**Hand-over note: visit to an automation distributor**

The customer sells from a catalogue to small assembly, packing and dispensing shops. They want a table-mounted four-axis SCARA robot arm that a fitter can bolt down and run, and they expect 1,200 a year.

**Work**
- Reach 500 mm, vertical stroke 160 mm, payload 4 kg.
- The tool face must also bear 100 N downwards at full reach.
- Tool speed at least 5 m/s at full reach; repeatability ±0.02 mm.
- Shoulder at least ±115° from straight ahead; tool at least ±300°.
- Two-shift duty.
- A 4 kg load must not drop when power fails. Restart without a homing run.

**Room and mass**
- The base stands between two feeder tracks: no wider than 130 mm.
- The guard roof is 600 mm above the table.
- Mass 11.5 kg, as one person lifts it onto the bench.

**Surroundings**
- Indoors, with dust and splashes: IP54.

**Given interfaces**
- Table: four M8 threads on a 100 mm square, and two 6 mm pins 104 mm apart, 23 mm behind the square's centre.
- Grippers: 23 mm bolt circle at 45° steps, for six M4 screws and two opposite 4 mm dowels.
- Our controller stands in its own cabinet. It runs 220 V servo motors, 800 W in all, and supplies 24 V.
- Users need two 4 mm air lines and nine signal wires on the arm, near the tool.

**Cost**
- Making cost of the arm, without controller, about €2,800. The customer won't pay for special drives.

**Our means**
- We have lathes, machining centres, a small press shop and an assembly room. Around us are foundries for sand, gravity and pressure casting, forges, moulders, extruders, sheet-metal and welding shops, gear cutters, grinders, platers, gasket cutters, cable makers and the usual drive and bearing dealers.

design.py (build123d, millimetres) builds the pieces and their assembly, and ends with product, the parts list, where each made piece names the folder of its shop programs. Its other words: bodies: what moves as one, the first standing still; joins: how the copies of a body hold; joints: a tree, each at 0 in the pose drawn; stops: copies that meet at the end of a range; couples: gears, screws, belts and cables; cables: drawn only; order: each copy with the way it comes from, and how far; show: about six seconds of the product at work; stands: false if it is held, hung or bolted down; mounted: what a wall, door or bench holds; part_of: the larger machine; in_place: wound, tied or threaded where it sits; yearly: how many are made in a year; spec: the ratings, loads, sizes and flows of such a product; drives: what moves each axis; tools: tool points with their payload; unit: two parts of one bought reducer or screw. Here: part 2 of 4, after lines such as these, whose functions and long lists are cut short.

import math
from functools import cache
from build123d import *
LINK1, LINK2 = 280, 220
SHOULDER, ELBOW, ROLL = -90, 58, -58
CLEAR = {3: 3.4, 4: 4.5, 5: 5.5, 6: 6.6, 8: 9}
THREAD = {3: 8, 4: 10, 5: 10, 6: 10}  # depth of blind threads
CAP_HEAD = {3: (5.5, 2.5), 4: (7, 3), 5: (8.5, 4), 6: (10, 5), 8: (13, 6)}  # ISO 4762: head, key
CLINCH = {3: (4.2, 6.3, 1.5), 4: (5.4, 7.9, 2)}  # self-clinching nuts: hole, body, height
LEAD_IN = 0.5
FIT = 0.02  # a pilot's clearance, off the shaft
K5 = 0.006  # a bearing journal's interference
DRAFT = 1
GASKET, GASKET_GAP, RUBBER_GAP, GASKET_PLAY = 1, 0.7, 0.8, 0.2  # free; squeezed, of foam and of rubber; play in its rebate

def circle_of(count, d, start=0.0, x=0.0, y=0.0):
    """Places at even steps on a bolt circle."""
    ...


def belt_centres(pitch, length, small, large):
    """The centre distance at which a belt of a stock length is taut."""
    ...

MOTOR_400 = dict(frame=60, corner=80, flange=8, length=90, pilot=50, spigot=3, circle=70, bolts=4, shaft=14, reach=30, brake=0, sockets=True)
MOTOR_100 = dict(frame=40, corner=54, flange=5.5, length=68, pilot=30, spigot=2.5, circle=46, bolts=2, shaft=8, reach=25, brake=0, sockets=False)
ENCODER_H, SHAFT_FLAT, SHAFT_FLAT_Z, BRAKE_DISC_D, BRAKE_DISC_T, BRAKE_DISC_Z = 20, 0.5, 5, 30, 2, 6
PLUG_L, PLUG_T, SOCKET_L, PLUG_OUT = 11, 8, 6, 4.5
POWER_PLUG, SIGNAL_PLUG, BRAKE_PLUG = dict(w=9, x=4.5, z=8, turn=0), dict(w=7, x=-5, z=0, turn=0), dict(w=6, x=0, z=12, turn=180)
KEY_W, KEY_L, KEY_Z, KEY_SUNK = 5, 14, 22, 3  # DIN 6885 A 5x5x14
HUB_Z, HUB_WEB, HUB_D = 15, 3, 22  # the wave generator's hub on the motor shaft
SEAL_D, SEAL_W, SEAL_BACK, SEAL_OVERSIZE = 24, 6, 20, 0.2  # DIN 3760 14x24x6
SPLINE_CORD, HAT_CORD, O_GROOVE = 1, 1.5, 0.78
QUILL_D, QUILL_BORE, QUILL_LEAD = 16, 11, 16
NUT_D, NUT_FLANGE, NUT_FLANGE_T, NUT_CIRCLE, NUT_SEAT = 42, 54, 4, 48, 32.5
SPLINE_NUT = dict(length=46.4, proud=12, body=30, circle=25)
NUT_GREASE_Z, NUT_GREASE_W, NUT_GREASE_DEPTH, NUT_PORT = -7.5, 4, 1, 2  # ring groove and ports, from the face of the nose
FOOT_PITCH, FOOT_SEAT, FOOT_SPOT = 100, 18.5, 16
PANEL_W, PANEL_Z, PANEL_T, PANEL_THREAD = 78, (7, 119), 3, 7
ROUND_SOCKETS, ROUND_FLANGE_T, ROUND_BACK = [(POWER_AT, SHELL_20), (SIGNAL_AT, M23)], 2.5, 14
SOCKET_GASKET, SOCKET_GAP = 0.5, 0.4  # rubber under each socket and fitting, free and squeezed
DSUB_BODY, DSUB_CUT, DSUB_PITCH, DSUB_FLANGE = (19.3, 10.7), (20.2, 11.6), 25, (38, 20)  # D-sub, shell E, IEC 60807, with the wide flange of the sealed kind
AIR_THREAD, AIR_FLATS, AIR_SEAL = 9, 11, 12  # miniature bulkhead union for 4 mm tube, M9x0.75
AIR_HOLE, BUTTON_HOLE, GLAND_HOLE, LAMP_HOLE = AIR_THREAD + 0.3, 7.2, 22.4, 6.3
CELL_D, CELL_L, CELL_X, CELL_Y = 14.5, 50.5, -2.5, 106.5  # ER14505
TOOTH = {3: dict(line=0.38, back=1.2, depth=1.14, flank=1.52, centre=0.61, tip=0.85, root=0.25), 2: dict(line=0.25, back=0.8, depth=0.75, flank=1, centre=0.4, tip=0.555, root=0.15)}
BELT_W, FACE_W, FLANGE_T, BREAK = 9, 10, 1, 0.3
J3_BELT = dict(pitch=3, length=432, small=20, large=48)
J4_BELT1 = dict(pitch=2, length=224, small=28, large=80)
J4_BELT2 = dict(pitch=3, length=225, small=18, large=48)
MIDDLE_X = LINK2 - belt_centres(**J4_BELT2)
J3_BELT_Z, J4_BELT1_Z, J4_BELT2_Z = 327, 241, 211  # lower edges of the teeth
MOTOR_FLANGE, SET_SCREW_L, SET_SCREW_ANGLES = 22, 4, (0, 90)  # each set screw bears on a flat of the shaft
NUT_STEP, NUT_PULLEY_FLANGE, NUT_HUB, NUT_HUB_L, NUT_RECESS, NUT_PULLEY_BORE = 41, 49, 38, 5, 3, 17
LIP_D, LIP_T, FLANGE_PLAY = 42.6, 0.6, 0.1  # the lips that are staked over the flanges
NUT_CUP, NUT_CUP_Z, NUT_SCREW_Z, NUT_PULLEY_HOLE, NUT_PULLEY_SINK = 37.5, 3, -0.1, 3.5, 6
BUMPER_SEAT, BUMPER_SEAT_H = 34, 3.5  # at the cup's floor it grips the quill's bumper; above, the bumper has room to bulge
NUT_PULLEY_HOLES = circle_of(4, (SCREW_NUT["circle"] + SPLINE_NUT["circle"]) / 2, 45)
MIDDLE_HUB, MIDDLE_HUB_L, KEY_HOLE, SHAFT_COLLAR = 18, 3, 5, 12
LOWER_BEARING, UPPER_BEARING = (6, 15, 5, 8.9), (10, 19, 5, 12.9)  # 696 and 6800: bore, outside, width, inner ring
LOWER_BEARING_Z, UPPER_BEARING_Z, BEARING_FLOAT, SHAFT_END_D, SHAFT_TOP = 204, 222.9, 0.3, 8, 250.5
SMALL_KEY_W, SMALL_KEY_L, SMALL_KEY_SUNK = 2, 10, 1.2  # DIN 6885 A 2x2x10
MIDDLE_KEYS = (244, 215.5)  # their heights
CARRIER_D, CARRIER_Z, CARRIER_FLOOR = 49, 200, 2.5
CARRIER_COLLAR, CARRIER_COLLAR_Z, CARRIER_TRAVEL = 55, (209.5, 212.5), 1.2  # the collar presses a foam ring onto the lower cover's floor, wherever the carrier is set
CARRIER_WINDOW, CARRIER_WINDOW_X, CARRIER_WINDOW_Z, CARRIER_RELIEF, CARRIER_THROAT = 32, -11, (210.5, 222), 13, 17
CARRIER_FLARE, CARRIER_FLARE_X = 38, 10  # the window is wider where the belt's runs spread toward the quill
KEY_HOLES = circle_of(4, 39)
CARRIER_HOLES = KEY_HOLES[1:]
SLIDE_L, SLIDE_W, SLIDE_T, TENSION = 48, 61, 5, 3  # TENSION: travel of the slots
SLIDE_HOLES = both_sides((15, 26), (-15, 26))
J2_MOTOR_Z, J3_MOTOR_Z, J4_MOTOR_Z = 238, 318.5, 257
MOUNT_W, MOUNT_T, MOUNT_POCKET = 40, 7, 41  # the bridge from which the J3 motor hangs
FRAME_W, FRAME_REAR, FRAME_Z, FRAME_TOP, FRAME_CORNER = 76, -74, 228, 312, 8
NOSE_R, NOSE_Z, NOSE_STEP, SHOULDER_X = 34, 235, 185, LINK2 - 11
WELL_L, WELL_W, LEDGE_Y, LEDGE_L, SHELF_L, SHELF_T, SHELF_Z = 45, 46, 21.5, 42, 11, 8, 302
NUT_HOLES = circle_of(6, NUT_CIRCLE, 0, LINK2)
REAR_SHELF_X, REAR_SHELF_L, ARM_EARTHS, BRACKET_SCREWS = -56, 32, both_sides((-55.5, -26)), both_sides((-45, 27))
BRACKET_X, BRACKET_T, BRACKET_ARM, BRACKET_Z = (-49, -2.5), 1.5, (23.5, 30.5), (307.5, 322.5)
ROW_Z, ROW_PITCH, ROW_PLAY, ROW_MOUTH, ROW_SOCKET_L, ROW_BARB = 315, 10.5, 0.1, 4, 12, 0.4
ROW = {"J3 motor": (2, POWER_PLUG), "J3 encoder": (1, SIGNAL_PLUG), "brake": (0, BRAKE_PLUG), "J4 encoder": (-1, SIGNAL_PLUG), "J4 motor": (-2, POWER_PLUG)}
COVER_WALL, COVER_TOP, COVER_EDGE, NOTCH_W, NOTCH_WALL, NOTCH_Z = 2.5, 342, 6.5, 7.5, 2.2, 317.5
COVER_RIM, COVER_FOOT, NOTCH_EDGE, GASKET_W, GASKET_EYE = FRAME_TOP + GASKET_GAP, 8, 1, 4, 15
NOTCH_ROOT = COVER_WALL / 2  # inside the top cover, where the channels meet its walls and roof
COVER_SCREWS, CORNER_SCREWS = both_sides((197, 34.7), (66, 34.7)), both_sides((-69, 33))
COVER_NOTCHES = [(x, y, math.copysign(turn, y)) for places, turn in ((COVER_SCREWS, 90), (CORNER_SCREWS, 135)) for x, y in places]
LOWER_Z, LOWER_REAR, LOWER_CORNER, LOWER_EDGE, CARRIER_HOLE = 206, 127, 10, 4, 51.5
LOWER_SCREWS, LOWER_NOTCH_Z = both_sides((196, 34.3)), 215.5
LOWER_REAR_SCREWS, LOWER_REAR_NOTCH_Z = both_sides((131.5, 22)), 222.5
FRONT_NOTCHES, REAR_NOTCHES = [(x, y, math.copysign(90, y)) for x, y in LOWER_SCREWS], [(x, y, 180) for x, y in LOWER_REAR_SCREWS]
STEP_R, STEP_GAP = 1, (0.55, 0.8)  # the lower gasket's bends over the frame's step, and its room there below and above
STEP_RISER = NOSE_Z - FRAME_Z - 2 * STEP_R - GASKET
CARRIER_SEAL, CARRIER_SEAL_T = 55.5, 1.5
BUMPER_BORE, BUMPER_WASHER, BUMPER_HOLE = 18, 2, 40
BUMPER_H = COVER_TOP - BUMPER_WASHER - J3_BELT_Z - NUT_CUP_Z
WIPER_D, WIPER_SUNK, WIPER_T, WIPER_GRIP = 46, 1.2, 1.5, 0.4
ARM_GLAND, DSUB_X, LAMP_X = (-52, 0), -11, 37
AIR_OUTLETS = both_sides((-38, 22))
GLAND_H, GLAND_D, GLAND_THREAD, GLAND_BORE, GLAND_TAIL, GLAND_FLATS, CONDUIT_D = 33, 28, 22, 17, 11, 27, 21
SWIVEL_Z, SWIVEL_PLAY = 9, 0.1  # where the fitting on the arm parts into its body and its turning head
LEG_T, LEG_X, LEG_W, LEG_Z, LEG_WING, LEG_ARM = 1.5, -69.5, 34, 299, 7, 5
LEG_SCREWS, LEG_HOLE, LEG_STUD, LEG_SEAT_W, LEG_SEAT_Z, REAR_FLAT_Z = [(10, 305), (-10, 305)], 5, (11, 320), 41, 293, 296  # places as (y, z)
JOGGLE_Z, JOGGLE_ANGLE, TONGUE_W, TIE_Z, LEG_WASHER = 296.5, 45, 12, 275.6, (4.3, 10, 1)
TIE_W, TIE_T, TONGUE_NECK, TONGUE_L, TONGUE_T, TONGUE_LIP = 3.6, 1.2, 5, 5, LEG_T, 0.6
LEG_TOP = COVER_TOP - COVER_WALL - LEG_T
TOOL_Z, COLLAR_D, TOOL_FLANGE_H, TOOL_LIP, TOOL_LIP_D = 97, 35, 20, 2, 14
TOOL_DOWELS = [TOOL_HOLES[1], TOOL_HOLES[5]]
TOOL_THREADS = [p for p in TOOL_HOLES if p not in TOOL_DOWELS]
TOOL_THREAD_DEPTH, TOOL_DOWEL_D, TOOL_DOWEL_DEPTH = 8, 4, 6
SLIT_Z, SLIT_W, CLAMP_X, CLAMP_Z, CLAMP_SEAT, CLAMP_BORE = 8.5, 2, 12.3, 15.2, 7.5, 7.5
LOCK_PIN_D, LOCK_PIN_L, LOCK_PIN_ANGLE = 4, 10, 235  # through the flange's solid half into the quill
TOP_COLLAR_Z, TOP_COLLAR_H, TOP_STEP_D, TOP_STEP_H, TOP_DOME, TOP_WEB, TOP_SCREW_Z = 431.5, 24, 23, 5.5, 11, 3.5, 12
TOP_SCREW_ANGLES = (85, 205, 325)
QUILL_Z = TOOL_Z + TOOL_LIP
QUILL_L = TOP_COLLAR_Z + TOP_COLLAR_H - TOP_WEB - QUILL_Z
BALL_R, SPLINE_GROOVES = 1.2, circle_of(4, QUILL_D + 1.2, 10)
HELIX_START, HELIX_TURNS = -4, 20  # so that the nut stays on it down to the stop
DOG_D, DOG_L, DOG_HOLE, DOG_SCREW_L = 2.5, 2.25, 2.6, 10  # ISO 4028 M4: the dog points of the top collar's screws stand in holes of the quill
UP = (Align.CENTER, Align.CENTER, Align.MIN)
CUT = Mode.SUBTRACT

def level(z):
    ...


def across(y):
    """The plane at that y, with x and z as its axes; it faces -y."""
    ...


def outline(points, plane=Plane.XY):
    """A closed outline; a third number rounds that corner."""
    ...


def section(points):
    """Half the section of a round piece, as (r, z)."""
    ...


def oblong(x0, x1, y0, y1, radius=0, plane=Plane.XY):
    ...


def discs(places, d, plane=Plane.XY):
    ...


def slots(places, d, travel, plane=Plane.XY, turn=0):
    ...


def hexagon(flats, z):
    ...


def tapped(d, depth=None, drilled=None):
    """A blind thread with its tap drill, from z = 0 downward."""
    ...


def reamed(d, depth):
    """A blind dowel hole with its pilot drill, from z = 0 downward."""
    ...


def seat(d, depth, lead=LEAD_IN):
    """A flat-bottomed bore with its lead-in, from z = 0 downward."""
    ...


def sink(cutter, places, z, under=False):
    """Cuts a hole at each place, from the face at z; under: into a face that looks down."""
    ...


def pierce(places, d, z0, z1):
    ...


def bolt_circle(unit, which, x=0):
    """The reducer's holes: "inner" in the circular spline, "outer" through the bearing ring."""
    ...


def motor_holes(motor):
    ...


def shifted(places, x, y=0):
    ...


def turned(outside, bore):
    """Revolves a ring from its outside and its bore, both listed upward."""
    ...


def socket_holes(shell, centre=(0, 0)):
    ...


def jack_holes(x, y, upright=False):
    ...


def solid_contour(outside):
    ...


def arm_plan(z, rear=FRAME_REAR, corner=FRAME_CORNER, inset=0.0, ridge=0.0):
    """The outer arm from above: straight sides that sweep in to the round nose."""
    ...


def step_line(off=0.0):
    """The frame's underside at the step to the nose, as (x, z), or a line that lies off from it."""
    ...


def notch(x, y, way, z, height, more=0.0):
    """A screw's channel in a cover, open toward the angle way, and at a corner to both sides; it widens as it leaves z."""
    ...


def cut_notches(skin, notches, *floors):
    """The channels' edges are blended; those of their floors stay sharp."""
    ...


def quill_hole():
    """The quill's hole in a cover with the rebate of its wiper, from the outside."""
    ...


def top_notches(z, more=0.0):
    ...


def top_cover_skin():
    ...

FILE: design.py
@cache
def top_cover_room():
    with BuildPart() as room:
        extrude(arm_plan(COVER_RIM, inset=COVER_WALL), COVER_TOP - COVER_WALL - COVER_RIM, taper=DRAFT)
        fillet(room.edges().group_by(Axis.Z)[-1], COVER_EDGE - COVER_WALL)
        add(top_notches(COVER_RIM, NOTCH_WALL), mode=CUT)
        fillet([edge for edge in room.edges(Select.NEW) if edge.center().Z > COVER_RIM + 0.01], NOTCH_ROOT)
    return room.part


def cover_feet(notches, z, more=0.0):
    """A foot outside each screw seats on the frame and sets the gasket's squeeze."""
    with BuildSketch(level(z)) as feet:
        with Locations(*[Location((x, y), turn) for x, y, turn in notches]):
            with Locations((COVER_FOOT / 2, 0)):
                Rectangle(COVER_FOOT + 2 * more, COVER_FOOT + 2 * more)
    return feet.sketch


def cut_fitting_holes(z0, z1):
    """Alike in the top cover and the bracket under it; the D-sub's screws stand in open slots of its cut-out."""
    for places, d in (([ARM_GLAND], GLAND_HOLE), (AIR_OUTLETS, AIR_HOLE), ([(LAMP_X, 0)], LAMP_HOLE)):
        pierce(places, d, z0, z1)
    extrude(dsub_cutout(DSUB_X, 0, True, z0), z1 - z0, mode=CUT)
    extrude(slots([(DSUB_X, 0)], CLEAR[3], DSUB_PITCH, level(z0), 90), z1 - z0, mode=CUT)


def make_top_cover():
    with BuildPart() as cover:
        extrude(cover_feet(COVER_NOTCHES, FRAME_TOP), GASKET_GAP)
        extrude(arm_plan(FRAME_TOP, inset=GASKET_PLAY), GASKET_GAP, mode=Mode.INTERSECT)
        add(top_cover_skin())
        add(top_cover_room(), mode=CUT)
        pierce(COVER_SCREWS + CORNER_SCREWS, CLEAR[3], FRAME_TOP, NOTCH_Z)
        cut_fitting_holes(LEG_TOP, COVER_TOP)
    return cover.part


def gasket_plan(notches, rear=FRAME_REAR, corner=FRAME_CORNER):
    """A band under a cover's rim, which passes inside each screw and leaves room for its foot."""
    screws = [(x, y) for x, y, _ in notches]
    with BuildSketch() as opening:
        add(arm_plan(0, rear, corner, GASKET_W))
        add(discs(screws, GASKET_EYE), mode=CUT)
    with BuildSketch() as plan:
        add(arm_plan(0, rear, corner, GASKET_PLAY))
        add([opening.sketch, cover_feet(notches, 0, GASKET_PLAY), discs(screws, CLEAR[3])], mode=CUT)
    return plan.sketch


def make_cover_gasket():
    with BuildPart() as gasket:
        extrude(gasket_plan(COVER_NOTCHES), GASKET)
    return gasket.part


TONGUE_X, TONGUE_END = ARM_GLAND[0] - GLAND_BORE / 2 - LEG_T, TIE_Z - TIE_W - 3.2


def fitting_plate(rear):
    """The bracket from above, back to that x: a wing for each air union, and an arm for the lamp."""
    x, y = AIR_OUTLETS[0]
    with BuildSketch() as plan:
        add(oblong(DSUB_X - DSUB_FLANGE[1] / 2, DSUB_X + DSUB_FLANGE[1] / 2, -LEG_W / 2, LEG_W / 2, 3))
        add(oblong(rear, DSUB_X, -LEG_W / 2, LEG_W / 2))
        add(oblong(x - LEG_WING, x + LEG_WING, -y - LEG_WING, y + LEG_WING, 4))
        add(oblong(DSUB_X, LAMP_X + LEG_ARM, -LEG_ARM, LEG_ARM, 3))
    return plan.sketch


def leg_outline(top):
    """One side of the leg and its tongue, as (y, z) from that height down; the tie lies in the tongue's neck."""
    wide, neck, high, low = TONGUE_W / 2, TONGUE_NECK / 2, TIE_Z + 0.2, TIE_Z - TIE_W - 0.2
    return [(LEG_W / 2, top), (LEG_W / 2, LEG_Z), (wide, LEG_Z), (wide, high), (neck, high), (neck, low), (wide, low), (wide, TONGUE_END)]


def make_fitting_bracket():
    """It takes the conduit's loads into the frame, and earths every metal fitting of the cover; z = 0 is the plate's underside."""
    t, front, slope = LEG_T, LAMP_X + LEG_ARM, math.radians(JOGGLE_ANGLE)
    high, end, skew = JOGGLE_Z - LEG_TOP, TONGUE_END - LEG_TOP, t * math.tan(slope / 2)
    low = high - (TONGUE_X - LEG_X) / math.tan(slope)
    back = [(front, t), (LEG_X, t, 2 * t), (LEG_X, high, 2 * t), (TONGUE_X, low, t), (TONGUE_X, end)]
    face = [(TONGUE_X + t, end), (TONGUE_X + t, low + skew, 2 * t), (LEG_X + t, high + skew, t), (LEG_X + t, 0, t), (front, 0)]
    side = [(y, z - LEG_TOP) for y, z in leg_outline(LEG_TOP - t)]
    with BuildPart() as bracket:
        extrude(outline(back + face, Plane.XZ), FRAME_W / 2, both=True)
        extrude(level(t) * fitting_plate(LEG_X), end - t, mode=Mode.INTERSECT)
        for way in (1, -1):
            extrude(outline([(way * y, z) for y, z in [*side[1:], (LEG_W / 2, end)]], Plane.YZ), LEG_X, both=True, mode=CUT)
        cut_fitting_holes(0, t)
        for places, d in ((LEG_SCREWS, CLINCH[4][0]), ([LEG_STUD], 4)):
            extrude(discs(shifted(places, 0, -LEG_TOP), d, Plane.YZ.offset(LEG_X)), t, mode=CUT)
    return bracket.part


def lower_notches(more=0.0):
    """With more: the bosses round the channels, which run up to the rim."""
    ways = [(*place, z) for notches, z in ((FRONT_NOTCHES, LOWER_NOTCH_Z), (REAR_NOTCHES, LOWER_REAR_NOTCH_Z)) for place in notches]
    return [notch(x, y, way, NOSE_Z if more else z, LOWER_Z - 1 - (NOSE_Z if more else z), more) for x, y, way, z in ways]


def lower_rim(far):
    """All that lies above the lower cover's stepped rim."""
    low, high, rear, front = FRAME_Z - GASKET_GAP, NOSE_Z - GASKET_GAP, LOWER_REAR - far, LINK2 + NOSE_R + far
    step = [(NOSE_STEP + STEP_GAP[0], low, STEP_R + GASKET_GAP), (NOSE_STEP + STEP_GAP[1], high, STEP_R + GASKET - GASKET_GAP)]
    return outline([(rear, low), *step, (front, high), (front, NOSE_Z + far), (rear, NOSE_Z + far)], Plane.XZ)


@cache
def lower_cover_skin():
    with BuildPart() as skin:
        extrude(arm_plan(NOSE_Z, LOWER_REAR, LOWER_CORNER), LOWER_Z - NOSE_Z, taper=DRAFT)
        fillet(skin.edges().group_by(Axis.Z)[0], LOWER_EDGE)
        cut_notches(skin, lower_notches(), LOWER_NOTCH_Z, LOWER_REAR_NOTCH_Z)
        extrude(lower_rim(10), FRAME_W, both=True, mode=CUT)
        sink(quill_hole(), [(LINK2, 0)], LOWER_Z, under=True)
    return skin.part


@cache
def lower_cover_room():
    with BuildPart() as room:
        extrude(arm_plan(NOSE_Z, LOWER_REAR, LOWER_CORNER, COVER_WALL), LOWER_Z + COVER_WALL - NOSE_Z, taper=DRAFT)
        fillet(room.edges().group_by(Axis.Z)[0], LOWER_EDGE - COVER_WALL)
        add(lower_notches(NOTCH_WALL - 0.5), mode=CUT)
    return room.part


def make_lower_cover():
    """The guard of the second J4 belt; it comes off over the tool flange."""
    with BuildPart() as cover:
        for notches, z in ((FRONT_NOTCHES, NOSE_Z), (REAR_NOTCHES, FRAME_Z)):
            extrude(cover_feet(notches, z), -GASKET_GAP)
        extrude(arm_plan(NOSE_Z, LOWER_REAR, LOWER_CORNER, GASKET_PLAY), LOWER_Z - NOSE_Z, mode=Mode.INTERSECT)
        add(lower_cover_skin())
        add(lower_cover_room(), mode=CUT)
        for places, z in ((LOWER_SCREWS, LOWER_NOTCH_Z), (LOWER_REAR_SCREWS, LOWER_REAR_NOTCH_Z)):
            extrude(discs(places, CLEAR[3], level(z)), NOSE_Z - z, taper=-0.6, mode=CUT)
        pierce([(MIDDLE_X, 0)], CARRIER_HOLE, LOWER_Z, LOWER_Z + COVER_WALL)
    return cover.part


def lower_gasket_plan():
    return gasket_plan(FRONT_NOTCHES + REAR_NOTCHES, LOWER_REAR, LOWER_CORNER)


def make_lower_gasket():
    """One piece of self-adhesive foam, laid over the frame's step; z = 0 is its underside behind the step."""
    side = [(x, z - FRAME_Z + GASKET, *radius) for x, z, *radius in step_line() + step_line(GASKET)[::-1]]
    with BuildPart() as gasket:
        extrude(outline(side, Plane.XZ), FRAME_W / 2, both=True)
        extrude(lower_gasket_plan(), NOSE_Z - FRAME_Z + GASKET, mode=Mode.INTERSECT)
        web = FRAME_W / 2 - GASKET_PLAY  # across the step's face; it keeps both sides apart
        extrude(oblong(NOSE_STEP, NOSE_STEP + GASKET, -web, web, 0, level(GASKET + STEP_R)), STEP_RISER)
    return gasket.part


def make_carrier_seal():
    """Self-adhesive foam under the carrier's collar; it closes the gap in which the carrier slides."""
    return make_washer(CARRIER_D, CARRIER_SEAL, CARRIER_SEAL_T)


def make_quill_bumper():
    """Microcellular polyurethane of 0.65 g/cm3, pressed into the cup of a nut's pulley, 1 mm clear of the quill."""
    return make_washer(BUMPER_BORE, COLLAR_D, BUMPER_H)


def make_bumper_washer():
    """It spreads the blow of the top collar's step over the whole bumper."""
    return make_washer(BUMPER_BORE, COLLAR_D, BUMPER_WASHER)


def make_quill_wiper():
    """Oiled felt; it is centred on the bumper's washer, and then stuck into the cover's rebate."""
    return make_washer(COLLAR_D - WIPER_GRIP, WIPER_D - 1, WIPER_T)


def slide_plan(z=0):
    return oblong(-SLIDE_L / 2, SLIDE_L / 2, -SLIDE_W / 2, SLIDE_W / 2, 3, level(z))


def cut_motor_seat(thickness, foot):
    """Pilot and threads of a 40 mm motor, whose face is at z = 0, and the slots of the foot at that height."""
    pierce([(0, 0)], MOTOR_100["pilot"], 0, thickness)
    pierce(motor_holes(MOTOR_100), 4, 0, thickness)
    extrude(slots(SLIDE_HOLES, CLEAR[4], TENSION, level(foot)), SLIDE_T, mode=CUT)


def make_motor_slide():
    with BuildPart() as slide:
        extrude(slide_plan(), SLIDE_T)
        cut_motor_seat(SLIDE_T, 0)
    return slide.part


MOUNT_FOOT = SHELF_Z - J3_MOTOR_Z


def mount_pocket(corner=3.2):
    half = MOUNT_POCKET / 2
    return oblong(-half, half, -half, half, corner)


def make_j3_motor_mount():
    """It lifts the motor until the belt runs on the shaft, 13.5 mm from the flange."""
    with BuildPart() as mount:
        extrude(slide_plan(MOUNT_FOOT), SLIDE_T)
        extrude(oblong(-SLIDE_L / 2, SLIDE_L / 2, -MOUNT_W / 2, MOUNT_W / 2, 0, level(MOUNT_T)), MOUNT_FOOT - MOUNT_T)
        extrude(mount_pocket(), MOUNT_FOOT, mode=CUT)
        cut_motor_seat(MOUNT_T, MOUNT_FOOT)
    return mount.part


def row_holes(x, plane):
    """The holes of the bracket's sockets, as (height, y) about the height x."""
    return [oblong(x - plug["w"] / 2 - ROW_PLAY, x + plug["w"] / 2 + ROW_PLAY, k * ROW_PITCH - PLUG_T / 2 - ROW_PLAY, k * ROW_PITCH + PLUG_T / 2 + ROW_PLAY, 0, plane) for k, plug in ROW.values()]


def make_connector_bracket():
    """Two arms reach past the J2 encoder and carry a row of sockets over it; z = 0 is the shelf."""
    (rear, front), t, (inner, outer), (low, high) = BRACKET_X, BRACKET_T, BRACKET_ARM, (z - SHELF_Z for z in BRACKET_Z)
    with BuildPart() as bracket:
        extrude(outline([(rear, 0), (front, 0, 2 * t), (front, high), (front - t, high), (front - t, t, t), (rear, t)], Plane.XZ), outer, both=True)
        extrude(oblong(rear, front, -inner, inner), low, mode=CUT)
        for hole in row_holes(ROW_Z - SHELF_Z, Plane.ZY.offset(-front)):
            extrude(hole, t, mode=CUT)
        pierce(BRACKET_SCREWS, CLEAR[3], 0, t)
    return bracket.part


# ================================================================ pulleys: z = 0 is the teeth's lower edge
def tip_radius(pitch, teeth):
    return round(pitch * teeth / (2 * math.pi) - TOOTH[pitch]["line"], 2)


@cache
def gt_tooth(pitch):
    """The round tooth of a GT belt, along x to both sides of its land."""
    tooth = TOOTH[pitch]
    with BuildSketch() as sketch:
        for side, mode in ((1, Mode.ADD), (-1, Mode.INTERSECT)):
            with Locations((0, side * tooth["centre"])):
                Circle(tooth["flank"], mode=mode)
        fillet([v for v in sketch.vertices() if abs(v.Y) < 0.01], tooth["tip"])
    return sketch.sketch


@cache
def pulley_stock(pitch, teeth):
    """The section of GT pulley bar: each groove is the belt's tooth, and the lands have rounded edges."""
    tip = tip_radius(pitch, teeth)
    with BuildSketch() as notched:
        Circle(tip)
        with Locations((tip, 0)):
            add(gt_tooth(pitch), mode=CUT)
        fillet([v for v in notched.vertices() if math.hypot(v.X, v.Y) > tip - 0.001], TOOTH[pitch]["root"])
    with BuildSketch() as groove:
        add(oblong(tip - pitch, tip + 0.5, -0.42 * pitch, 0.42 * pitch))
        add(notched.sketch, mode=CUT)
    with BuildSketch() as stock:
        Circle(tip)
        with PolarLocations(0, teeth):
            add(groove.sketch, mode=CUT)
    return stock.sketch


def over_teeth(belt, wheel):
    """A radius that clears the teeth."""
    return math.ceil(tip_radius(belt["pitch"], belt[wheel]))


def turned_from_stock(belt, wheel, outside, bore):
    low, high = outside[0][1], outside[-1][1]
    extrude(level(low) * pulley_stock(belt["pitch"], belt[wheel]), high - low, dir=(0, 0, 1))
    revolve(section(outside + bore[::-1]), mode=Mode.INTERSECT)


def nut_pulley_contour(blank=False):
    """A lip is staked over each flange; on the blank it stands straight, with the same volume."""
    tip, step, hub, cup = over_teeth(J3_BELT, "large"), NUT_STEP / 2, NUT_HUB / 2, NUT_CUP / 2
    lip = step if blank else LIP_D / 2
    under, over = (FLANGE_T + LIP_T * ((LIP_D / 2) ** 2 - r**2) / (lip**2 - r**2) for r in (hub, cup))
    heads = [] if blank else [(lip, -FLANGE_T), (step, -FLANGE_T)], [] if blank else [(step, FACE_W + FLANGE_T), (lip, FACE_W + FLANGE_T)]
    outside = [(hub, -NUT_HUB_L, BREAK), (hub, -under), (lip, -under), *heads[0], (step, 0), (tip, 0), (tip, FACE_W), (step, FACE_W), *heads[1], (lip, FACE_W + over)]
    low, r, small, grip, ledge = NUT_RECESS - NUT_HUB_L, NUT_SEAT / 2, NUT_PULLEY_BORE / 2, BUMPER_SEAT / 2, NUT_CUP_Z + BUMPER_SEAT_H
    return outside, [(r, -NUT_HUB_L, LEAD_IN), (r, low), (small, low), (small, NUT_CUP_Z), (grip, NUT_CUP_Z), (grip, ledge), (cup, ledge + cup - grip), (cup, FACE_W + over)]


def make_nut_pulley(blank=False):
    """Its cup holds the quill's bumper, so that a blow at the stroke's end goes into the nut."""
    with BuildPart() as pulley:
        turned_from_stock(J3_BELT, "large", *nut_pulley_contour(blank))
        pierce(NUT_PULLEY_HOLES, NUT_PULLEY_HOLE, -NUT_HUB_L, NUT_SCREW_Z)
        pierce(NUT_PULLEY_HOLES, NUT_PULLEY_SINK, NUT_SCREW_Z, NUT_CUP_Z)
    return pulley.part


def make_nut_pulley_flange():
    with BuildPart() as flange:
        Cylinder(NUT_PULLEY_FLANGE / 2, FLANGE_T, align=UP)
        pierce([(0, 0)], NUT_STEP + FLANGE_PLAY, 0, FLANGE_T)
    return flange.part


def middle_pulley_contour():
    tip, hub, bore = over_teeth(J4_BELT1, "large"), MIDDLE_HUB / 2, SHAFT_END_D / 2
    return [(hub, -MIDDLE_HUB_L), (hub, 0), (tip, 0), (tip, FACE_W)], [(bore, -MIDDLE_HUB_L, BREAK), (bore, FACE_W, BREAK)]


KEYWAY_TO = SHAFT_END_D / 2 + SMALL_KEY_W - SMALL_KEY_SUNK + 0.2


def cut_keyway(low):
    extrude(oblong(0, KEYWAY_TO, -SMALL_KEY_W / 2, SMALL_KEY_W / 2, 0, level(low)), FACE_W - low, mode=CUT)


def make_middle_pulley():
    with BuildPart() as pulley:
        turned_from_stock(J4_BELT1, "large", *middle_pulley_contour())
        cut_keyway(-MIDDLE_HUB_L)
        pierce(KEY_HOLES, KEY_HOLE, 0, FACE_W)  # a key reaches the carrier's screws through them
    return pulley.part


def make_pinion():
    """Catalogue pulley of steel, without hub or flanges; it is keyed and bonded against the shaft's collar."""
    with BuildPart() as pinion:
        extrude(pulley_stock(J4_BELT2["pitch"], J4_BELT2["small"]), FACE_W, dir=(0, 0, 1))
        sink(seat(SHAFT_END_D, FACE_W, BREAK), [(0, 0)], FACE_W)
        cut_keyway(0)
    return pinion.part


def middle_shaft_contour():
    """Lower journal, pinion's seat, collar, upper journal and pulley's seat; the journals are k5."""
    low, up, end, collar = (LOWER_BEARING[0] + K5) / 2, (UPPER_BEARING[0] + K5) / 2, (SHAFT_END_D - FIT) / 2, SHAFT_COLLAR / 2
    a, b, c, hub = LOWER_BEARING_Z + LOWER_BEARING[2], J4_BELT2_Z + FACE_W, UPPER_BEARING_Z, J4_BELT1_Z - MIDDLE_HUB_L
    points = [(low, LOWER_BEARING_Z, LEAD_IN), (low, a), (end, a, BREAK), (end, b), (collar, b), (collar, c), (up, c), (up, hub, BREAK), (end, hub), (end, SHAFT_TOP, BREAK)]
    return solid_contour([(r, z - J4_BELT2_Z, *rest) for r, z, *rest in points])


def middle_keyway(z):
    return slots([(0, z - J4_BELT2_Z)], SMALL_KEY_W, SMALL_KEY_L - SMALL_KEY_W, Plane.YZ.offset(SHAFT_END_D / 2 - SMALL_KEY_SUNK), 90)


def make_middle_shaft():
    with BuildPart() as shaft:
        turned(*middle_shaft_contour())
        for z in MIDDLE_KEYS:
            extrude(middle_keyway(z), SMALL_KEY_W, mode=CUT)
        sink(tapped(3), [(0, 0)], SHAFT_TOP - J4_BELT2_Z)
    return shaft.part


def carrier_contour():
    """The upper bearing is shut in under the frame; the lower one floats."""
    top, low = FRAME_Z - CARRIER_Z, LOWER_BEARING_Z - BEARING_FLOAT - CARRIER_Z
    small, large, mouth = LOWER_BEARING[1] / 2, UPPER_BEARING[1] / 2, low + BEARING_FLOAT + LOWER_BEARING[2]
    throat, ledge = CARRIER_THROAT / 2, UPPER_BEARING_Z - CARRIER_Z
    r, collar, (under, over) = CARRIER_D / 2, CARRIER_COLLAR / 2, (z - CARRIER_Z for z in CARRIER_COLLAR_Z)
    outside = [(r, 0, 1.5), (r, under), (collar, under), (collar, over, LEAD_IN), (r, over), (r, top, LEAD_IN)]
    return outside, [(0, 0), (0, CARRIER_FLOOR), (CARRIER_RELIEF / 2, CARRIER_FLOOR), (CARRIER_RELIEF / 2, low), (small, low), (small, mouth), (throat, mouth + LEAD_IN), (throat, ledge), (large, ledge), (large, top, BREAK)]


def carrier_window(width, x, corner=3.2):
    """For the belt."""
    return oblong(-width / 2, width / 2, *(z - CARRIER_Z for z in CARRIER_WINDOW_Z), corner, Plane.YZ.offset(x))


def make_carrier():
    with BuildPart() as carrier:
        turned(*carrier_contour())
        extrude(carrier_window(CARRIER_WINDOW, CARRIER_WINDOW_X), CARRIER_D, mode=CUT)
        extrude(carrier_window(CARRIER_FLARE, CARRIER_FLARE_X), CARRIER_D, mode=CUT)
        sink(tapped(4), CARRIER_HOLES, FRAME_Z - CARRIER_Z)
    return carrier.part


# ================================================================ collars
def tool_flange_contour():
    outside = [(COLLAR_D / 2, 0, 1), (COLLAR_D / 2, TOOL_FLANGE_H, 1)]
    return outside, [(TOOL_LIP_D / 2, 0, 1), (TOOL_LIP_D / 2, TOOL_LIP), (QUILL_D / 2, TOOL_LIP), (QUILL_D / 2, TOOL_FLANGE_H, LEAD_IN)]


def lock_pin_hole(z):
    """The pin clocks the tool face to the spline, and keeps the flange on in a blow."""
    extrude(discs([(0, z)], LOCK_PIN_D, Plane.YZ.rotated((0, 0, LOCK_PIN_ANGLE))), COLLAR_D, mode=CUT)

def make_tool_flange():
    with BuildPart() as flange:
        turned(*tool_flange_contour())
        sink(tapped(4, TOOL_THREAD_DEPTH), TOOL_THREADS, 0, under=True)
        sink(reamed(TOOL_DOWEL_D, TOOL_DOWEL_DEPTH), TOOL_DOWELS, 0, under=True)
        # the clamp: a cross slit frees two jaws, which the screw draws together
        extrude(oblong(0, COLLAR_D, -COLLAR_D, COLLAR_D, 0, level(SLIT_Z)), SLIT_W, mode=CUT)
        extrude(oblong(0, COLLAR_D, -SLIT_W / 2, SLIT_W / 2, 0, level(SLIT_Z)), TOOL_FLANGE_H, mode=CUT)
        at = [(CLAMP_X, CLAMP_Z)]
        extrude(discs(at, 4, across(0)), COLLAR_D, mode=CUT)
        extrude(discs(at, CLEAR[4], across(0)), -COLLAR_D, mode=CUT)
        extrude(discs(at, CLAMP_BORE, across(CLAMP_SEAT)), -COLLAR_D, mode=CUT)
        lock_pin_hole(CLAMP_Z)
    return flange.part


def top_collar_contour():
    outside = [(TOP_STEP_D / 2, 0, LEAD_IN), (TOP_STEP_D / 2, TOP_STEP_H), (COLLAR_D / 2, TOP_STEP_H, LEAD_IN), (COLLAR_D / 2, TOP_COLLAR_H)]
    web = TOP_COLLAR_H - TOP_WEB
    return outside, [(QUILL_D / 2, 0, LEAD_IN), (QUILL_D / 2, web), (QUILL_BORE / 2, web), (QUILL_BORE / 2, TOP_COLLAR_H)]


def make_top_collar():
    with BuildPart() as collar:
        turned(*top_collar_contour())
        fillet(collar.edges().group_by(Axis.Z)[-1].sort_by(SortBy.RADIUS)[-1], TOP_DOME)
        for angle in TOP_SCREW_ANGLES:
            extrude(discs([(0, TOP_SCREW_Z)], 4, Plane.YZ.rotated((0, 0, angle))), COLLAR_D, mode=CUT)
    return collar.part


# ================================================================ bought: motors, from the flange face with the shaft along +z
def stator_back(motor):
    return ENCODER_H - motor["length"]


def outlet_place(motor, plug):
    """The mouth of a motor's socket, which faces the encoder's end, or of its flying lead, which leaves toward the shaft's end."""
    top = stator_back(motor) - motor["brake"] * (plug is not POWER_PLUG) + plug["z"]
    place = Rot(0, 0, plug["turn"]) * Pos(plug["x"], motor["frame"] / 2 + PLUG_OUT, top)
    return place * Pos(0, 0, -SOCKET_L) * Rot(0, 180, 0) if motor["sockets"] else place


def plug_nose(plug, grip=0.0):
    """A keyed nose: one corner is cut off."""
    w, t = plug["w"] / 2 - 1 + grip, PLUG_T / 2 - 1 + grip
    return outline([(-w, -t), (w, -t), (w, t - 1.5), (w - 1.5, t), (-w, t)])


def add_outlet(motor, plug):
    with BuildPart(mode=Mode.PRIVATE) as block:
        extrude(oblong(-plug["w"] / 2, plug["w"] / 2, -PLUG_OUT - 4 - 4 * motor["sockets"], PLUG_T / 2), -SOCKET_L)
        if motor["sockets"]:
            extrude(plug_nose(plug), 1 - SOCKET_L, mode=CUT)
    add(outlet_place(motor, plug) * block.part)


def make_plug(plug):
    with BuildPart() as body:
        extrude(oblong(-plug["w"] / 2, plug["w"] / 2, -PLUG_T / 2, PLUG_T / 2, 1), PLUG_L)
        extrude(plug_nose(plug, grip=FIT), 1.5 - SOCKET_L)
    return body.part


def make_lead_socket(plug):
    """The end of a flying lead; it snaps into the bracket between its ears and its barbs."""
    w, front, back = plug["w"] / 2, -ROW_MOUTH, -ROW_MOUTH - BRACKET_T
    side = [(w, 0), (w, front + 2), (w + ROW_PLAY + ROW_BARB, front), (w, front), (w, back), (w + 1.5, back), (w + 1.5, back - 1.5), (w, back - 1.5), (w, -ROW_SOCKET_L)]
    with BuildPart() as socket:
        extrude(outline(side + [(-x, z) for x, z in side[::-1]], Plane.XZ), PLUG_T / 2, both=True)
        extrude(plug_nose(plug), 1 - SOCKET_L, mode=CUT)
    return socket.part


def add_motor_case(motor, top, back):
    with BuildSketch(level(top)) as plan:
        Rectangle(motor["frame"], motor["frame"])
        Circle(motor["corner"] / 2, mode=Mode.INTERSECT)
    extrude(plan.sketch, back - top)
    with BuildSketch(level(-motor["flange"])) as reliefs:  # corners relieved for the screws
        with PolarLocations(motor["circle"] / 2 + 5, 4, 45):
            SlotCenterToCenter(10, 9)
    extrude(reliefs.sketch, back, mode=CUT)


def make_motor_stator(motor):
    back, r, gap = stator_back(motor), motor["shaft"] / 2 + 0.02, motor["frame"] / 4 + 0.4
    with BuildPart() as stator:
        add_motor_case(motor, 0, back)
        revolve(section([(0, 0), ((motor["pilot"] - FIT) / 2, 0), ((motor["pilot"] - FIT) / 2, motor["spigot"], LEAD_IN), (0, motor["spigot"])]))
        add_outlet(motor, POWER_PLUG)
        pierce(motor_holes(motor), CLEAR[4], -motor["flange"], 0)
        revolve(section([(0, motor["spigot"]), (r, motor["spigot"]), (r, -8), (gap, -8), (gap, back + 7), (r, back + 7), (r, back), (0, back)]), mode=CUT)
    return stator.part


def make_motor_rotor(motor):
    back, r, magnet, end = stator_back(motor), (motor["shaft"] - 0.01) / 2, motor["frame"] / 4, motor["reach"]
    tail = back - motor["brake"]
    disc = [(3, tail - 1), (3, tail - 6), (magnet, tail - 6), (magnet, tail - 7.5), (0, tail - 7.5)]  # the encoder's code disc
    with BuildPart() as rotor:
        revolve(section([(0, end), (r, end, LEAD_IN), (r, -8.05), (magnet, -8.05), (magnet, back + 7.05), (r, back + 7.05), (r, tail - 1), *disc]))
        if motor["shaft"] > 8:
            extrude(slots([(0, KEY_Z)], KEY_W, KEY_L - KEY_W, Plane.YZ.offset(motor["shaft"] / 2 - KEY_SUNK), 90), KEY_W, mode=CUT)
            pierce([(0, 0)], 5, end - 12, end)
        else:
            for angle in SET_SCREW_ANGLES:
                extrude(oblong(motor["shaft"] / 2 - SHAFT_FLAT, r + 1, -r, r, 0, level(end).rotated((0, 0, angle))), SHAFT_FLAT_Z - end, mode=CUT)
    return rotor.part


def make_encoder(motor):
    back, r, room = stator_back(motor) - motor["brake"], min(motor["frame"] / 2 - 1, 23), motor["frame"] / 4 + 1.5
    with BuildPart() as encoder:
        revolve(section([(0, back - ENCODER_H), (r, back - ENCODER_H, 1.5), (r, back), (room, back), (room, back - 9), (0, back - 9)]))
        add_outlet(motor, SIGNAL_PLUG)
    return encoder.part


def make_brake_body(motor):
    """Magnet, armature and cover plate, between the stator and the encoder."""
    top = stator_back(motor)
    back = top - motor["brake"]
    with BuildPart() as brake:
        add_motor_case(motor, top, back)
        add_outlet(motor, BRAKE_PLUG)
        pierce([(0, 0)], motor["shaft"] + 1, back, top)
        pierce([(0, 0)], BRAKE_DISC_D + 1, back + BRAKE_DISC_Z - 0.05, back + BRAKE_DISC_Z + BRAKE_DISC_T + 0.05)
    return brake.part


def make_brake_disc(motor):
    """With its hub on the rotor's shaft."""
    z = stator_back(motor) - motor["brake"] + BRAKE_DISC_Z
    with BuildPart() as disc:
        revolve(oblong((motor["shaft"] - 0.01) / 2, BRAKE_DISC_D / 2, z, z + BRAKE_DISC_T, 0, Plane.XZ))
    return disc.part


def make_motor_pulley(belt):
    """Catalogue pulley with both flanges and no hub; its set screws lie under the grooves."""
    with BuildPart() as pulley:
        extrude(pulley_stock(belt["pitch"], belt["small"]), FACE_W, dir=(0, 0, 1))
        for z in (-FLANGE_T, FACE_W):
            extrude(discs([(0, 0)], MOTOR_FLANGE, level(z)), FLANGE_T)
        pierce([(0, 0)], MOTOR_100["shaft"], -FLANGE_T, FACE_W + FLANGE_T)
        chamfer([e for e in pulley.edges().filter_by(GeomType.CIRCLE) if abs(2 * e.radius - MOTOR_100["shaft"]) < 0.01], BREAK)
        for angle in SET_SCREW_ANGLES:
            extrude(discs([(0, FACE_W / 2)], 3, Plane.YZ.rotated((0, 0, angle))), MOTOR_FLANGE, mode=CUT)
    return pulley.part


def make_key(width, length):
    """DIN 6885 A; it lies along z and stands out toward +x."""
    with BuildPart() as key:
        extrude(slots([(0, 0)], width, length - width, Plane.YZ, 90), width)
    return key.part


def make_lip_seal():
    r, out = MOTOR_400["shaft"] / 2, (SEAL_D + SEAL_OVERSIZE) / 2
    with BuildPart() as seal:
        revolve(section([(out, 0), (out, SEAL_W), (out - 1.3, SEAL_W), (out - 1.3, 1.3), (r + 1.5, 1.3), (r + 1.5, SEAL_W - 1), (r + 0.6, SEAL_W - 1), (r - 0.15, SEAL_W - 2), (r + 0.5, 1.3), (r + 0.5, 0)]))
    return seal.part


# ================================================================ bought: reducers, from the circular spline's face
def roller_track(unit, play):
    r, z, half = unit["spline"] / 2, unit["proud"] + unit["bearing"] / 2, unit["roller"] + play
    return section([(r - half, z), (r, z - half), (r + half, z), (r, z + half)])


def o_groove(bore, cord, z, way):
    r = (bore + cord) / 2
    return oblong(r - 0.66 * cord, r + 0.66 * cord, *sorted((z, z + way * O_GROOVE * cord)), 0, Plane.XZ)


def make_circular_spline(unit):
    """With the inner ring and the crossed rollers of the output bearing."""
    r, cup, top = (unit["spline"] - FIT) / 2, unit["cup"] / 2, unit["proud"] + unit["bearing"] - 1.5
    with BuildPart() as spline:
        revolve(section([(cup + 0.05, 0), (r, 0, LEAD_IN), (r, top), (cup + 1.5, top), (cup + 1.5, unit["proud"]), (cup + 0.05, unit["proud"])]))
        revolve(roller_track(unit, 0))
        revolve(o_groove(unit["o_spline"], SPLINE_CORD, 0, 1), mode=CUT)
        pierce([(0, 0)], unit["pilot"], 0, unit["spigot"] + 0.5)
        pierce(bolt_circle(unit, "inner"), unit["screw"], 0, THREAD[unit["screw"]] + 1)
    return spline.part


def make_output_bearing(unit):
    low, high, r = unit["proud"], unit["proud"] + unit["bearing"], (unit["ring"] - FIT) / 2
    with BuildPart() as ring:
        revolve(section([(unit["spline"] / 2 + 0.03, low), (r, low, LEAD_IN), (r, high), (unit["spline"] / 2 + 0.03, high)]))
        revolve(roller_track(unit, 0.03), mode=CUT)
        pierce(bolt_circle(unit, "outer"), CLEAR[unit["screw"]], low, high)
    return ring.part


CUP_WALL = 0.6


def make_flexspline(unit):
    """Cup, diaphragm and flange."""
    cup, hat, r, low = unit["cup"] / 2, unit["hat"] / 2, (unit["ring"] - FIT) / 2, unit["proud"] + unit["bearing"]
    rim, top = unit["spigot"] + 0.5, low + unit["flange"]
    with BuildPart() as flexspline:
        revolve(section([(cup - CUP_WALL, rim), (cup, rim), (cup, low), (r, low), (r, top, LEAD_IN), (hat, top), (hat, low + CUP_WALL), (cup - CUP_WALL, low + CUP_WALL)]))
        revolve(o_groove(unit["o_hat"], HAT_CORD, top, -1), mode=CUT)
        pierce(bolt_circle(unit, "outer"), CLEAR[unit["screw"]], low, top)
    return flexspline.part


def make_wave_generator(unit, face):
    """In the motor's coordinates, with the spline's face at face; cam and flexible bearing drawn round, and in one with the Oldham hub."""
    r, bore, end = unit["cup"] / 2 - CUP_WALL - 0.05, MOTOR_400["shaft"] / 2, MOTOR_400["reach"]
    low, high, hub = face + unit["spigot"] + 1, face + unit["proud"], HUB_D / 2
    race = [(r - 4.5, low), (r - 4.5, low + 1), (r - 1.5, low + 1), (r - 1.5, low), (r, low, BREAK), (r, high, BREAK), (r - 1.5, high), (r - 1.5, high - 1), (r - 4.5, high - 1), (r - 4.5, high)]
    with BuildPart() as generator:
        turned([(hub, HUB_Z), (hub, low), *race, (hub, high), (hub, end + HUB_WEB)], [(bore, HUB_Z, LEAD_IN), (bore, end), (CLEAR[5] / 2, end), (CLEAR[5] / 2, end + HUB_WEB)])
        extrude(oblong(0, bore + KEY_W - KEY_SUNK + 0.3, -KEY_W / 2, KEY_W / 2, 0, level(HUB_Z)), end - HUB_Z, mode=CUT)
    return generator.part


def make_o_ring(bore, cord):
    with BuildPart() as ring:
        Torus((bore + cord) / 2, cord / 2)
    return ring.part


# ================================================================ bought: quill, nuts, belts, bearings
def make_quill():
    r = (QUILL_D - FIT) / 2
    with BuildPart() as turn:
        with BuildLine() as path:
            Helix(QUILL_LEAD, QUILL_LEAD, r + 0.4)
        sweep(discs([(r + 0.4, 0)], 2 * BALL_R, Plane.XZ), path.line, is_frenet=True)
    with BuildPart() as quill:
        Cylinder(r, QUILL_L, align=UP, rotation=(0, 0, 100))
        for k in range(HELIX_TURNS):
            with Locations((0, 0, HELIX_START + k * QUILL_LEAD)):
                add(turn.part, mode=CUT, clean=False)
        for angle in TOP_SCREW_ANGLES:
            extrude(discs([(0, TOP_COLLAR_Z + TOP_SCREW_Z - QUILL_Z)], DOG_HOLE, Plane.YZ.rotated((0, 0, angle))), QUILL_D, mode=CUT)
        pierce(SPLINE_GROOVES, 2 * BALL_R, 0, QUILL_L)
        pierce([(0, 0)], QUILL_BORE, 0, QUILL_L)
        lock_pin_hole(CLAMP_Z - TOOL_LIP)
    return quill.part


def nut_tracks(nut, play):
    """The two ball rows of a nut's support bearing; z = 0 is the face of the nose."""
    return discs([(NUT_SEAT / 2 + 0.5, z) for z in (-1, 4.5 - nut["body"])], 4 + 2 * play, Plane.XZ)


def cut_grease_way(r):
    """A ring groove in the outside of radius r, and two ports from it inward."""
    revolve(oblong(r - NUT_GREASE_DEPTH, r + 1, NUT_GREASE_Z - NUT_GREASE_W / 2, NUT_GREASE_Z + NUT_GREASE_W / 2, 0, Plane.XZ), mode=CUT)
    extrude(discs([(0, NUT_GREASE_Z)], NUT_PORT, Plane.XZ), r, both=True, mode=CUT)


def make_nut_housing(nut):
    r, bore = (NUT_D - FIT) / 2, NUT_SEAT / 2 + 0.03
    with BuildPart() as housing:
        turned([(r, -nut["body"], LEAD_IN), (r, 0), (NUT_FLANGE / 2, 0), (NUT_FLANGE / 2, NUT_FLANGE_T, BREAK)], [(bore, -nut["body"]), (bore, NUT_FLANGE_T)])
        revolve(nut_tracks(nut, 0.03), mode=CUT)
        cut_grease_way(r)
        pierce(shifted(NUT_HOLES, -LINK2), CLEAR[3], 0, NUT_FLANGE_T)
    return housing.part


def make_nut(nut):
    r, bore, top = (NUT_SEAT - FIT) / 2, QUILL_D / 2 + 0.02, nut["proud"]
    with BuildPart() as body:
        turned([(r, top - nut["length"], LEAD_IN), (r, top, LEAD_IN)], [(bore, top - nut["length"], LEAD_IN), (bore, top, LEAD_IN)])
        revolve(nut_tracks(nut, 0))
        cut_grease_way(r)
        pierce(circle_of(4, nut["circle"], 45), 3, top - 9, top)
        if nut is SPLINE_NUT:  # ball rows, which run in the quill's straight grooves
            extrude(discs([(x, -y) for x, y in SPLINE_GROOVES], 2 * BALL_R - 0.06, level(top - 6)), 12 - nut["length"])
    return body.part


def make_belt(pitch, length, small, large):
    """From the small pulley's axis toward +x; the teeth in mesh are left out."""
    span, a, b, tooth = belt_centres(pitch, length, small, large), tip_radius(pitch, small) + 0.02, tip_radius(pitch, large) + 0.02, TOOTH[pitch]
    slant = math.asin((b - a) / span)
    run = span * math.cos(slant)
    first, last = (math.sqrt((r + 0.3) ** 2 - (r - tooth["depth"]) ** 2) + pitch / 2 for r in (a, b))
    with BuildPart() as belt:
        with BuildSketch():
            for more, mode in ((tooth["back"], Mode.ADD), (0, CUT)):
                ends = [(x - (r + more) * math.sin(slant), (r + more) * math.cos(slant)) for x, r in ((0, a), (span, b))]
                with BuildLine():
                    Line(*ends)
                    ThreePointArc(ends[1], (span + b + more, 0), (ends[1][0], -ends[1][1]))
                    Line(*[(x, -y) for x, y in ends])
                    ThreePointArc(ends[0], (-a - more, 0), (ends[0][0], -ends[0][1]))
                make_face(mode=mode)
            for side in (1, -1):
                with Locations(Location((0, 0), side * math.degrees(slant))):
                    with Locations(*[(first + k * pitch, side * a) for k in range(int((run - first - last) / pitch) + 1)]):
                        add(gt_tooth(pitch), rotation=90)
        extrude(amount=BELT_W)
    return belt.part


def make_bearing_ring(bearing, inner):
    bore, outside, width, ring = bearing
    with BuildPart() as part:
        revolve(oblong(*((bore / 2, ring / 2) if inner else (ring / 2 + 0.2, outside / 2)), 0, width, 0, Plane.XZ))
    return part.part


# ================================================================ bought: fittings, with z = 0 on the panel and the outside up
def tongue(z=0):
    """The strain relief to which the harness is tied."""
    return oblong(GLAND_BORE / 2, GLAND_BORE / 2 + TONGUE_T, -TONGUE_NECK / 2, TONGUE_NECK / 2, 0, level(z))


def add_gland_body():
    """Thread, hexagon and neck."""
    tail, neck = GLAND_THREAD / 2, GLAND_D / 2 - 1
    revolve(section([(0, -GLAND_TAIL), (tail, -GLAND_TAIL, 0.8), (tail, 0), (neck, 0), (neck, SWIVEL_Z), (0, SWIVEL_Z)]))
    extrude(hexagon(GLAND_FLATS, 0), 6)


def add_gland_head(low):
    """The cup that takes the conduit, with its three catches."""
    r = GLAND_D / 2
    revolve(section([(0, low), (r - 1, low), (r, low + 1), (r, GLAND_H - 5), (r - 1.2, GLAND_H - 3.5), (r - 1.2, GLAND_H - 2), (r, GLAND_H - 2), (r, GLAND_H, 0.5), (0, GLAND_H)]))
    with PolarLocations(r, 3, 60):
        with Locations((0, 0, 20)):
            Box(2.4, 9, 8, mode=CUT)
    pierce([(0, 0)], CONDUIT_D + 0.4, 12, GLAND_H)


def make_gland():
    with BuildPart() as gland:
        add_gland_body()
        add_gland_head(SWIVEL_Z)
        pierce([(0, 0)], GLAND_BORE, -GLAND_TAIL, GLAND_H)
        extrude(tongue(-GLAND_TAIL), -TONGUE_L)
        extrude(oblong(GLAND_BORE / 2, GLAND_BORE / 2 + TONGUE_T + TONGUE_LIP, -1.5, 1.5, 0, level(-GLAND_TAIL - TIE_W)), TIE_W - TONGUE_L)  # lip that keeps the tie on
    return gland.part


def swivel_spigot(play=0.0):
    """The head's spigot with its retaining rib; its seal is left out."""
    r, rib, low = GLAND_BORE / 2 + 2 + play, GLAND_BORE / 2 + 3 + play, 2 - play
    return section([(0, low), (rib, low), (rib, 4 + play), (r, 4 + play), (r, SWIVEL_Z + 1), (0, SWIVEL_Z + 1)])


def make_swivel_body():
    with BuildPart() as body:
        add_gland_body()
        revolve(swivel_spigot(SWIVEL_PLAY / 2), mode=CUT)
        pierce([(0, 0)], GLAND_BORE, -GLAND_TAIL, SWIVEL_Z)
    return body.part


def make_swivel_head():
    with BuildPart() as head:
        revolve(swivel_spigot())
        add_gland_head(SWIVEL_Z + SWIVEL_PLAY)
        pierce([(0, 0)], GLAND_BORE, 0, GLAND_H)
    return head.part


def make_lock_nut(d, flats, height):
    with BuildPart() as nut:
        extrude(hexagon(flats, 0), height)
        pierce([(0, 0)], d, 0, height)
    return nut.part


def make_nylon_nut():
    """ISO 10511 M4."""
    with BuildPart() as nut:
        extrude(hexagon(7, 0), 3.2)
        extrude(discs([(0, 0)], 6.6), 5)
        pierce([(0, 0)], 4, 0, 5)
    return nut.part


def make_clinch_nut(d):
    hole, body, height = CLINCH[d]
    with BuildPart() as nut:
        turned([(hole / 2, -0.9), (hole / 2, 0), (body / 2, 0), (body / 2, height)], [(d / 2, -0.9), (d / 2, height)])
    return nut.part


def make_stud():
    with BuildPart() as stud:
        revolve(section([(0, 0), (2, 0), (2, 10, 0.45), (0, 10)]))
    return stud.part


def make_cable_tie():
    """Drawn tight round the harness and a tongue."""
    r, corner = GLAND_BORE / 2 - 0.3, tongue().bounding_box().max
    touch = circle_of(1, 2 * r, math.degrees(math.atan2(corner.Y, corner.X) + math.acos(r / corner.length)))[0]
    with BuildSketch() as bundle:
        Circle(r)
        add(outline([(touch[0], -touch[1]), (corner.X, -corner.Y), (corner.X, corner.Y), touch]))
    with BuildPart() as tie:
        with BuildSketch():
            add(bundle.sketch)
            offset(amount=TIE_T)
            add(oblong(-r - 4.5, -r, -2.5, 2.5))
            add(bundle.sketch, mode=CUT)
        extrude(amount=TIE_W)
    return tie.part


AIR_TAIL, LAMP_TAIL, DSUB_TAIL, BUTTON_TAIL, BUTTON_NECK = 12.5, 8, 8, 19, PANEL_T + SOCKET_GAP
LAMP_PLUG_X, LAMP_PLUG_H = -6, 5


def make_air_fitting():
    r = AIR_THREAD / 2
    with BuildPart() as fitting:
        turned([(r, -AIR_TAIL, 0.5), (r, 10.5, 0.5), (3, 10.5), (3, 12), (4, 12), (4, 13.5, 0.4)], [(2.05, -AIR_TAIL), (2.05, 13.5)])
        extrude(hexagon(AIR_FLATS, 0), 2)
        pierce([(0, 0)], 4.1, 0, 2)
    return fitting.part


def make_bezel():
    with BuildPart() as bezel:
        turned([(3, -LAMP_TAIL, 0.3), (3, 0), (4.2, 0), (4.2, 1), (2.6, 2.5)], [(2.2, -LAMP_TAIL), (2.2, 0), (2, 0), (2, 2.5)])
    return bezel.part


def lamp_tab(grip=0.0):
    """The lamp's two pins in their keyed shroud."""
    return outline([(-1.5 + grip, -1 + grip), (1.5 - grip, -1 + grip), (0.9 - grip, 1 - grip), (-1.5 + grip, 1 - grip)], level(-LAMP_TAIL))


def make_lamp():
    with BuildPart() as lamp:
        revolve(outline([(0, -LAMP_TAIL), (2.15, -LAMP_TAIL), (2.15, 0), (1.95, 0), (1.95, 5, 1.9), (0, 5)], Plane.XZ))
        extrude(lamp_tab(), 2 - LAMP_PLUG_H)
    return lamp.part


def make_lamp_plug():
    with BuildPart() as plug:
        extrude(oblong(LAMP_PLUG_X, 2.5, -2.2, 2.2, 0.5, level(-LAMP_TAIL)), -LAMP_PLUG_H)
        extrude(lamp_tab(FIT), 1.5 - LAMP_PLUG_H, mode=CUT)
    return plug.part


def dsub_flange():
    length, width = DSUB_FLANGE
    return oblong(-length / 2, length / 2, -width / 2, width / 2, 3)


def dsub_cutout(x=0, y=0, upright=False, z=0):
    w, h = DSUB_CUT[::-1] if upright else DSUB_CUT
    return oblong(x - w / 2, x + w / 2, y - h / 2, y + h / 2, 2, level(z))


def make_dsub_gasket():
    with BuildPart() as gasket:
        extrude(dsub_flange(), SOCKET_GASKET)
        extrude(dsub_cutout(), SOCKET_GASKET, mode=CUT)
        pierce(jack_holes(0, 0), 2.8, 0, SOCKET_GASKET)  # tight on the screws
    return gasket.part


def make_dsub():
    with BuildPart() as socket:
        extrude(dsub_flange(), 1)
        extrude(outline([(-7.3, -4, 2), (7.3, -4, 2), (8.7, 4, 2), (-8.7, 4, 2)], level(1)), 6)
        extrude(oblong(-DSUB_BODY[0] / 2, DSUB_BODY[0] / 2, -DSUB_BODY[1] / 2, DSUB_BODY[1] / 2, 2), -4.5)
        extrude(oblong(-6.5, 6.5, -2.3, 2.3, 1), -DSUB_TAIL)
        pierce(jack_holes(0, 0), 3.1, 0, 1)
        pierce([(2.77 * k, 1.42) for k in range(-2, 3)] + [(2.77 * (k + 0.5), -1.42) for k in range(-2, 2)], 1.1, 3, 7)
    return socket.part


def make_jack_screw():
    with BuildPart() as screw:
        extrude(hexagon(4.75, 0), 5.5)
        extrude(discs([(0, 0)], 3), -8)
        pierce([(0, 0)], 2.8, 1.5, 5.5)
    return screw.part


def socket_flange(shell):
    half = shell["flange"] / 2
    return oblong(-half, half, -half, half, 2.5)


def make_round_socket(shell):
    back, thread, length = shell["hole"] / 2 - 0.15, shell["thread"] / 2, shell["length"]
    mouth = thread - 1.7
    with BuildPart() as socket:
        extrude(socket_flange(shell), ROUND_FLANGE_T)
        revolve(section([(0, -ROUND_BACK), (back, -ROUND_BACK, 1), (back, 0), (thread - 0.7, 0), (thread - 0.7, 7), (thread, 7), (thread, length, 0.6), (mouth, length), (mouth, 8), (0, 8)]))
        extrude(discs([p for ring in shell["rings"] for p in circle_of(*ring)], shell["pin"], level(8)), 7)
        extrude(oblong(-1, 1, mouth - 1.2, mouth + 0.5, 0, level(8)), length - 9)  # key
        pierce(socket_holes(shell), 3.2, 0, ROUND_FLANGE_T)
    return socket.part


def make_socket_gasket(shell):
    with BuildPart() as gasket:
        extrude(socket_flange(shell), SOCKET_GASKET)
        pierce([(0, 0)], shell["hole"], 0, SOCKET_GASKET)
        pierce(socket_holes(shell), 2.8, 0, SOCKET_GASKET)  # tight on the screws
    return gasket.part


def make_button():
    with BuildPart() as button:
        revolve(section([(0, -14), (4.75, -14), (4.75, -BUTTON_NECK), (3.5, -BUTTON_NECK), (3.5, 3), (2, 3), (2, 8), (0, 8)]))
        extrude(oblong(-3, 3, -0.3, 0.3, 0, level(-14)), 14 - BUTTON_TAIL)
    return button.part


TERMINAL_X, TERMINAL_H = 7, 9


def make_ring_terminal():
    """Crimp lug, bent upright."""
    with BuildPart() as terminal:
        extrude(discs([(0, 0)], 8), 0.8)
        extrude(oblong(0, TERMINAL_X, -2, 2), 0.8)
        extrude(discs([(TERMINAL_X, 0)], 4), TERMINAL_H)
        pierce([(0, 0)], 4.3, 0, 0.8)
    return terminal.part


def make_cell():
    """It lies along x, with its axis through the origin."""
    with BuildPart() as cell:
        Cylinder(CELL_D / 2, CELL_L, rotation=(0, 90, 0))
        chamfer(cell.edges().filter_by(GeomType.CIRCLE), 0.5)
    return cell.part


CLIP_FOOT, CELL_RISE = 1.5, 7 + CELL_D / 2


def make_cell_clip():
    r = CELL_D / 2
    with BuildPart() as clip:
        with BuildSketch(Plane.YZ):
            add(oblong(-5.5, 5.5, 0, CELL_RISE))
            add(discs([(0, CELL_RISE)], CELL_D + 2.4))
            add(discs([(0, CELL_RISE)], CELL_D), mode=CUT)
            add(oblong(-r + 0.6, r - 0.6, CELL_RISE, CELL_RISE + CELL_D), mode=CUT)
        extrude(amount=6, both=True)
        pierce([(0, 0)], CLEAR[3], 0, CLIP_FOOT)
        pierce([(0, 0)], 6.5, CLIP_FOOT, CELL_RISE)
    return clip.part


# ================================================================ bought: fasteners
@cache
def make_cap_screw(d, length):
    head, key = CAP_HEAD[d]
    with BuildPart() as screw:
        revolve(section([(0, -length), (d / 2, -length, 0.1 * d), (d / 2, 0), (head / 2, 0), (head / 2, d, 0.08 * d), (0, d)]))
        extrude(hexagon(key, d), -0.55 * d, mode=CUT)
    return screw.part


def make_foot_screw():
    return make_cap_screw(8, FOOT_SEAT)  # M8x30; the end that is in the table is left off


@cache
def make_button_screw(length):
    """ISO 7380 M3."""
    with BuildPart() as screw:
        revolve(section([(0, -length), (1.5, -length, 0.35), (1.5, 0), (2.85, 0), (2.85, 0.25), (2.5, 0.85), (1.3, 1.65), (0, 1.65)]))
        extrude(hexagon(2, 1.65), -1.1, mode=CUT)
    return screw.part


@cache
def make_set_screw(d, length):
    with BuildPart() as screw:
        revolve(section([(0, -length), (d / 2, -length, 0.12 * d), (d / 2, 0), (0, 0)]))
        extrude(hexagon(d / 2, 0), -0.39 * length, mode=CUT)
    return screw.part


def make_dog_screw():
    """ISO 4028 M4."""
    tip = DOG_L - DOG_SCREW_L
    with BuildPart() as screw:
        revolve(section([(0, -DOG_SCREW_L), (DOG_D / 2, -DOG_SCREW_L, 0.2), (DOG_D / 2, tip), (2, tip, 0.4), (2, 0), (0, 0)]))
        extrude(hexagon(2, 0), -2.5, mode=CUT)
    return screw.part


def make_dowel(d, length):
    with BuildPart() as pin:
        revolve(section([(0, 0), (d / 2, 0, 0.1 * d), (d / 2, length, 0.1 * d), (0, length)]))
    return pin.part


@cache
def make_washer(bore, outside, thickness):
    with BuildPart() as washer:
        revolve(oblong(bore / 2, outside / 2, 0, thickness, 0, Plane.XZ))
    return washer.part


# ================================================================ where things stand
FLIP = Rot(180, 0, 0)
INNER = Rot(0, 0, SHOULDER - 90)
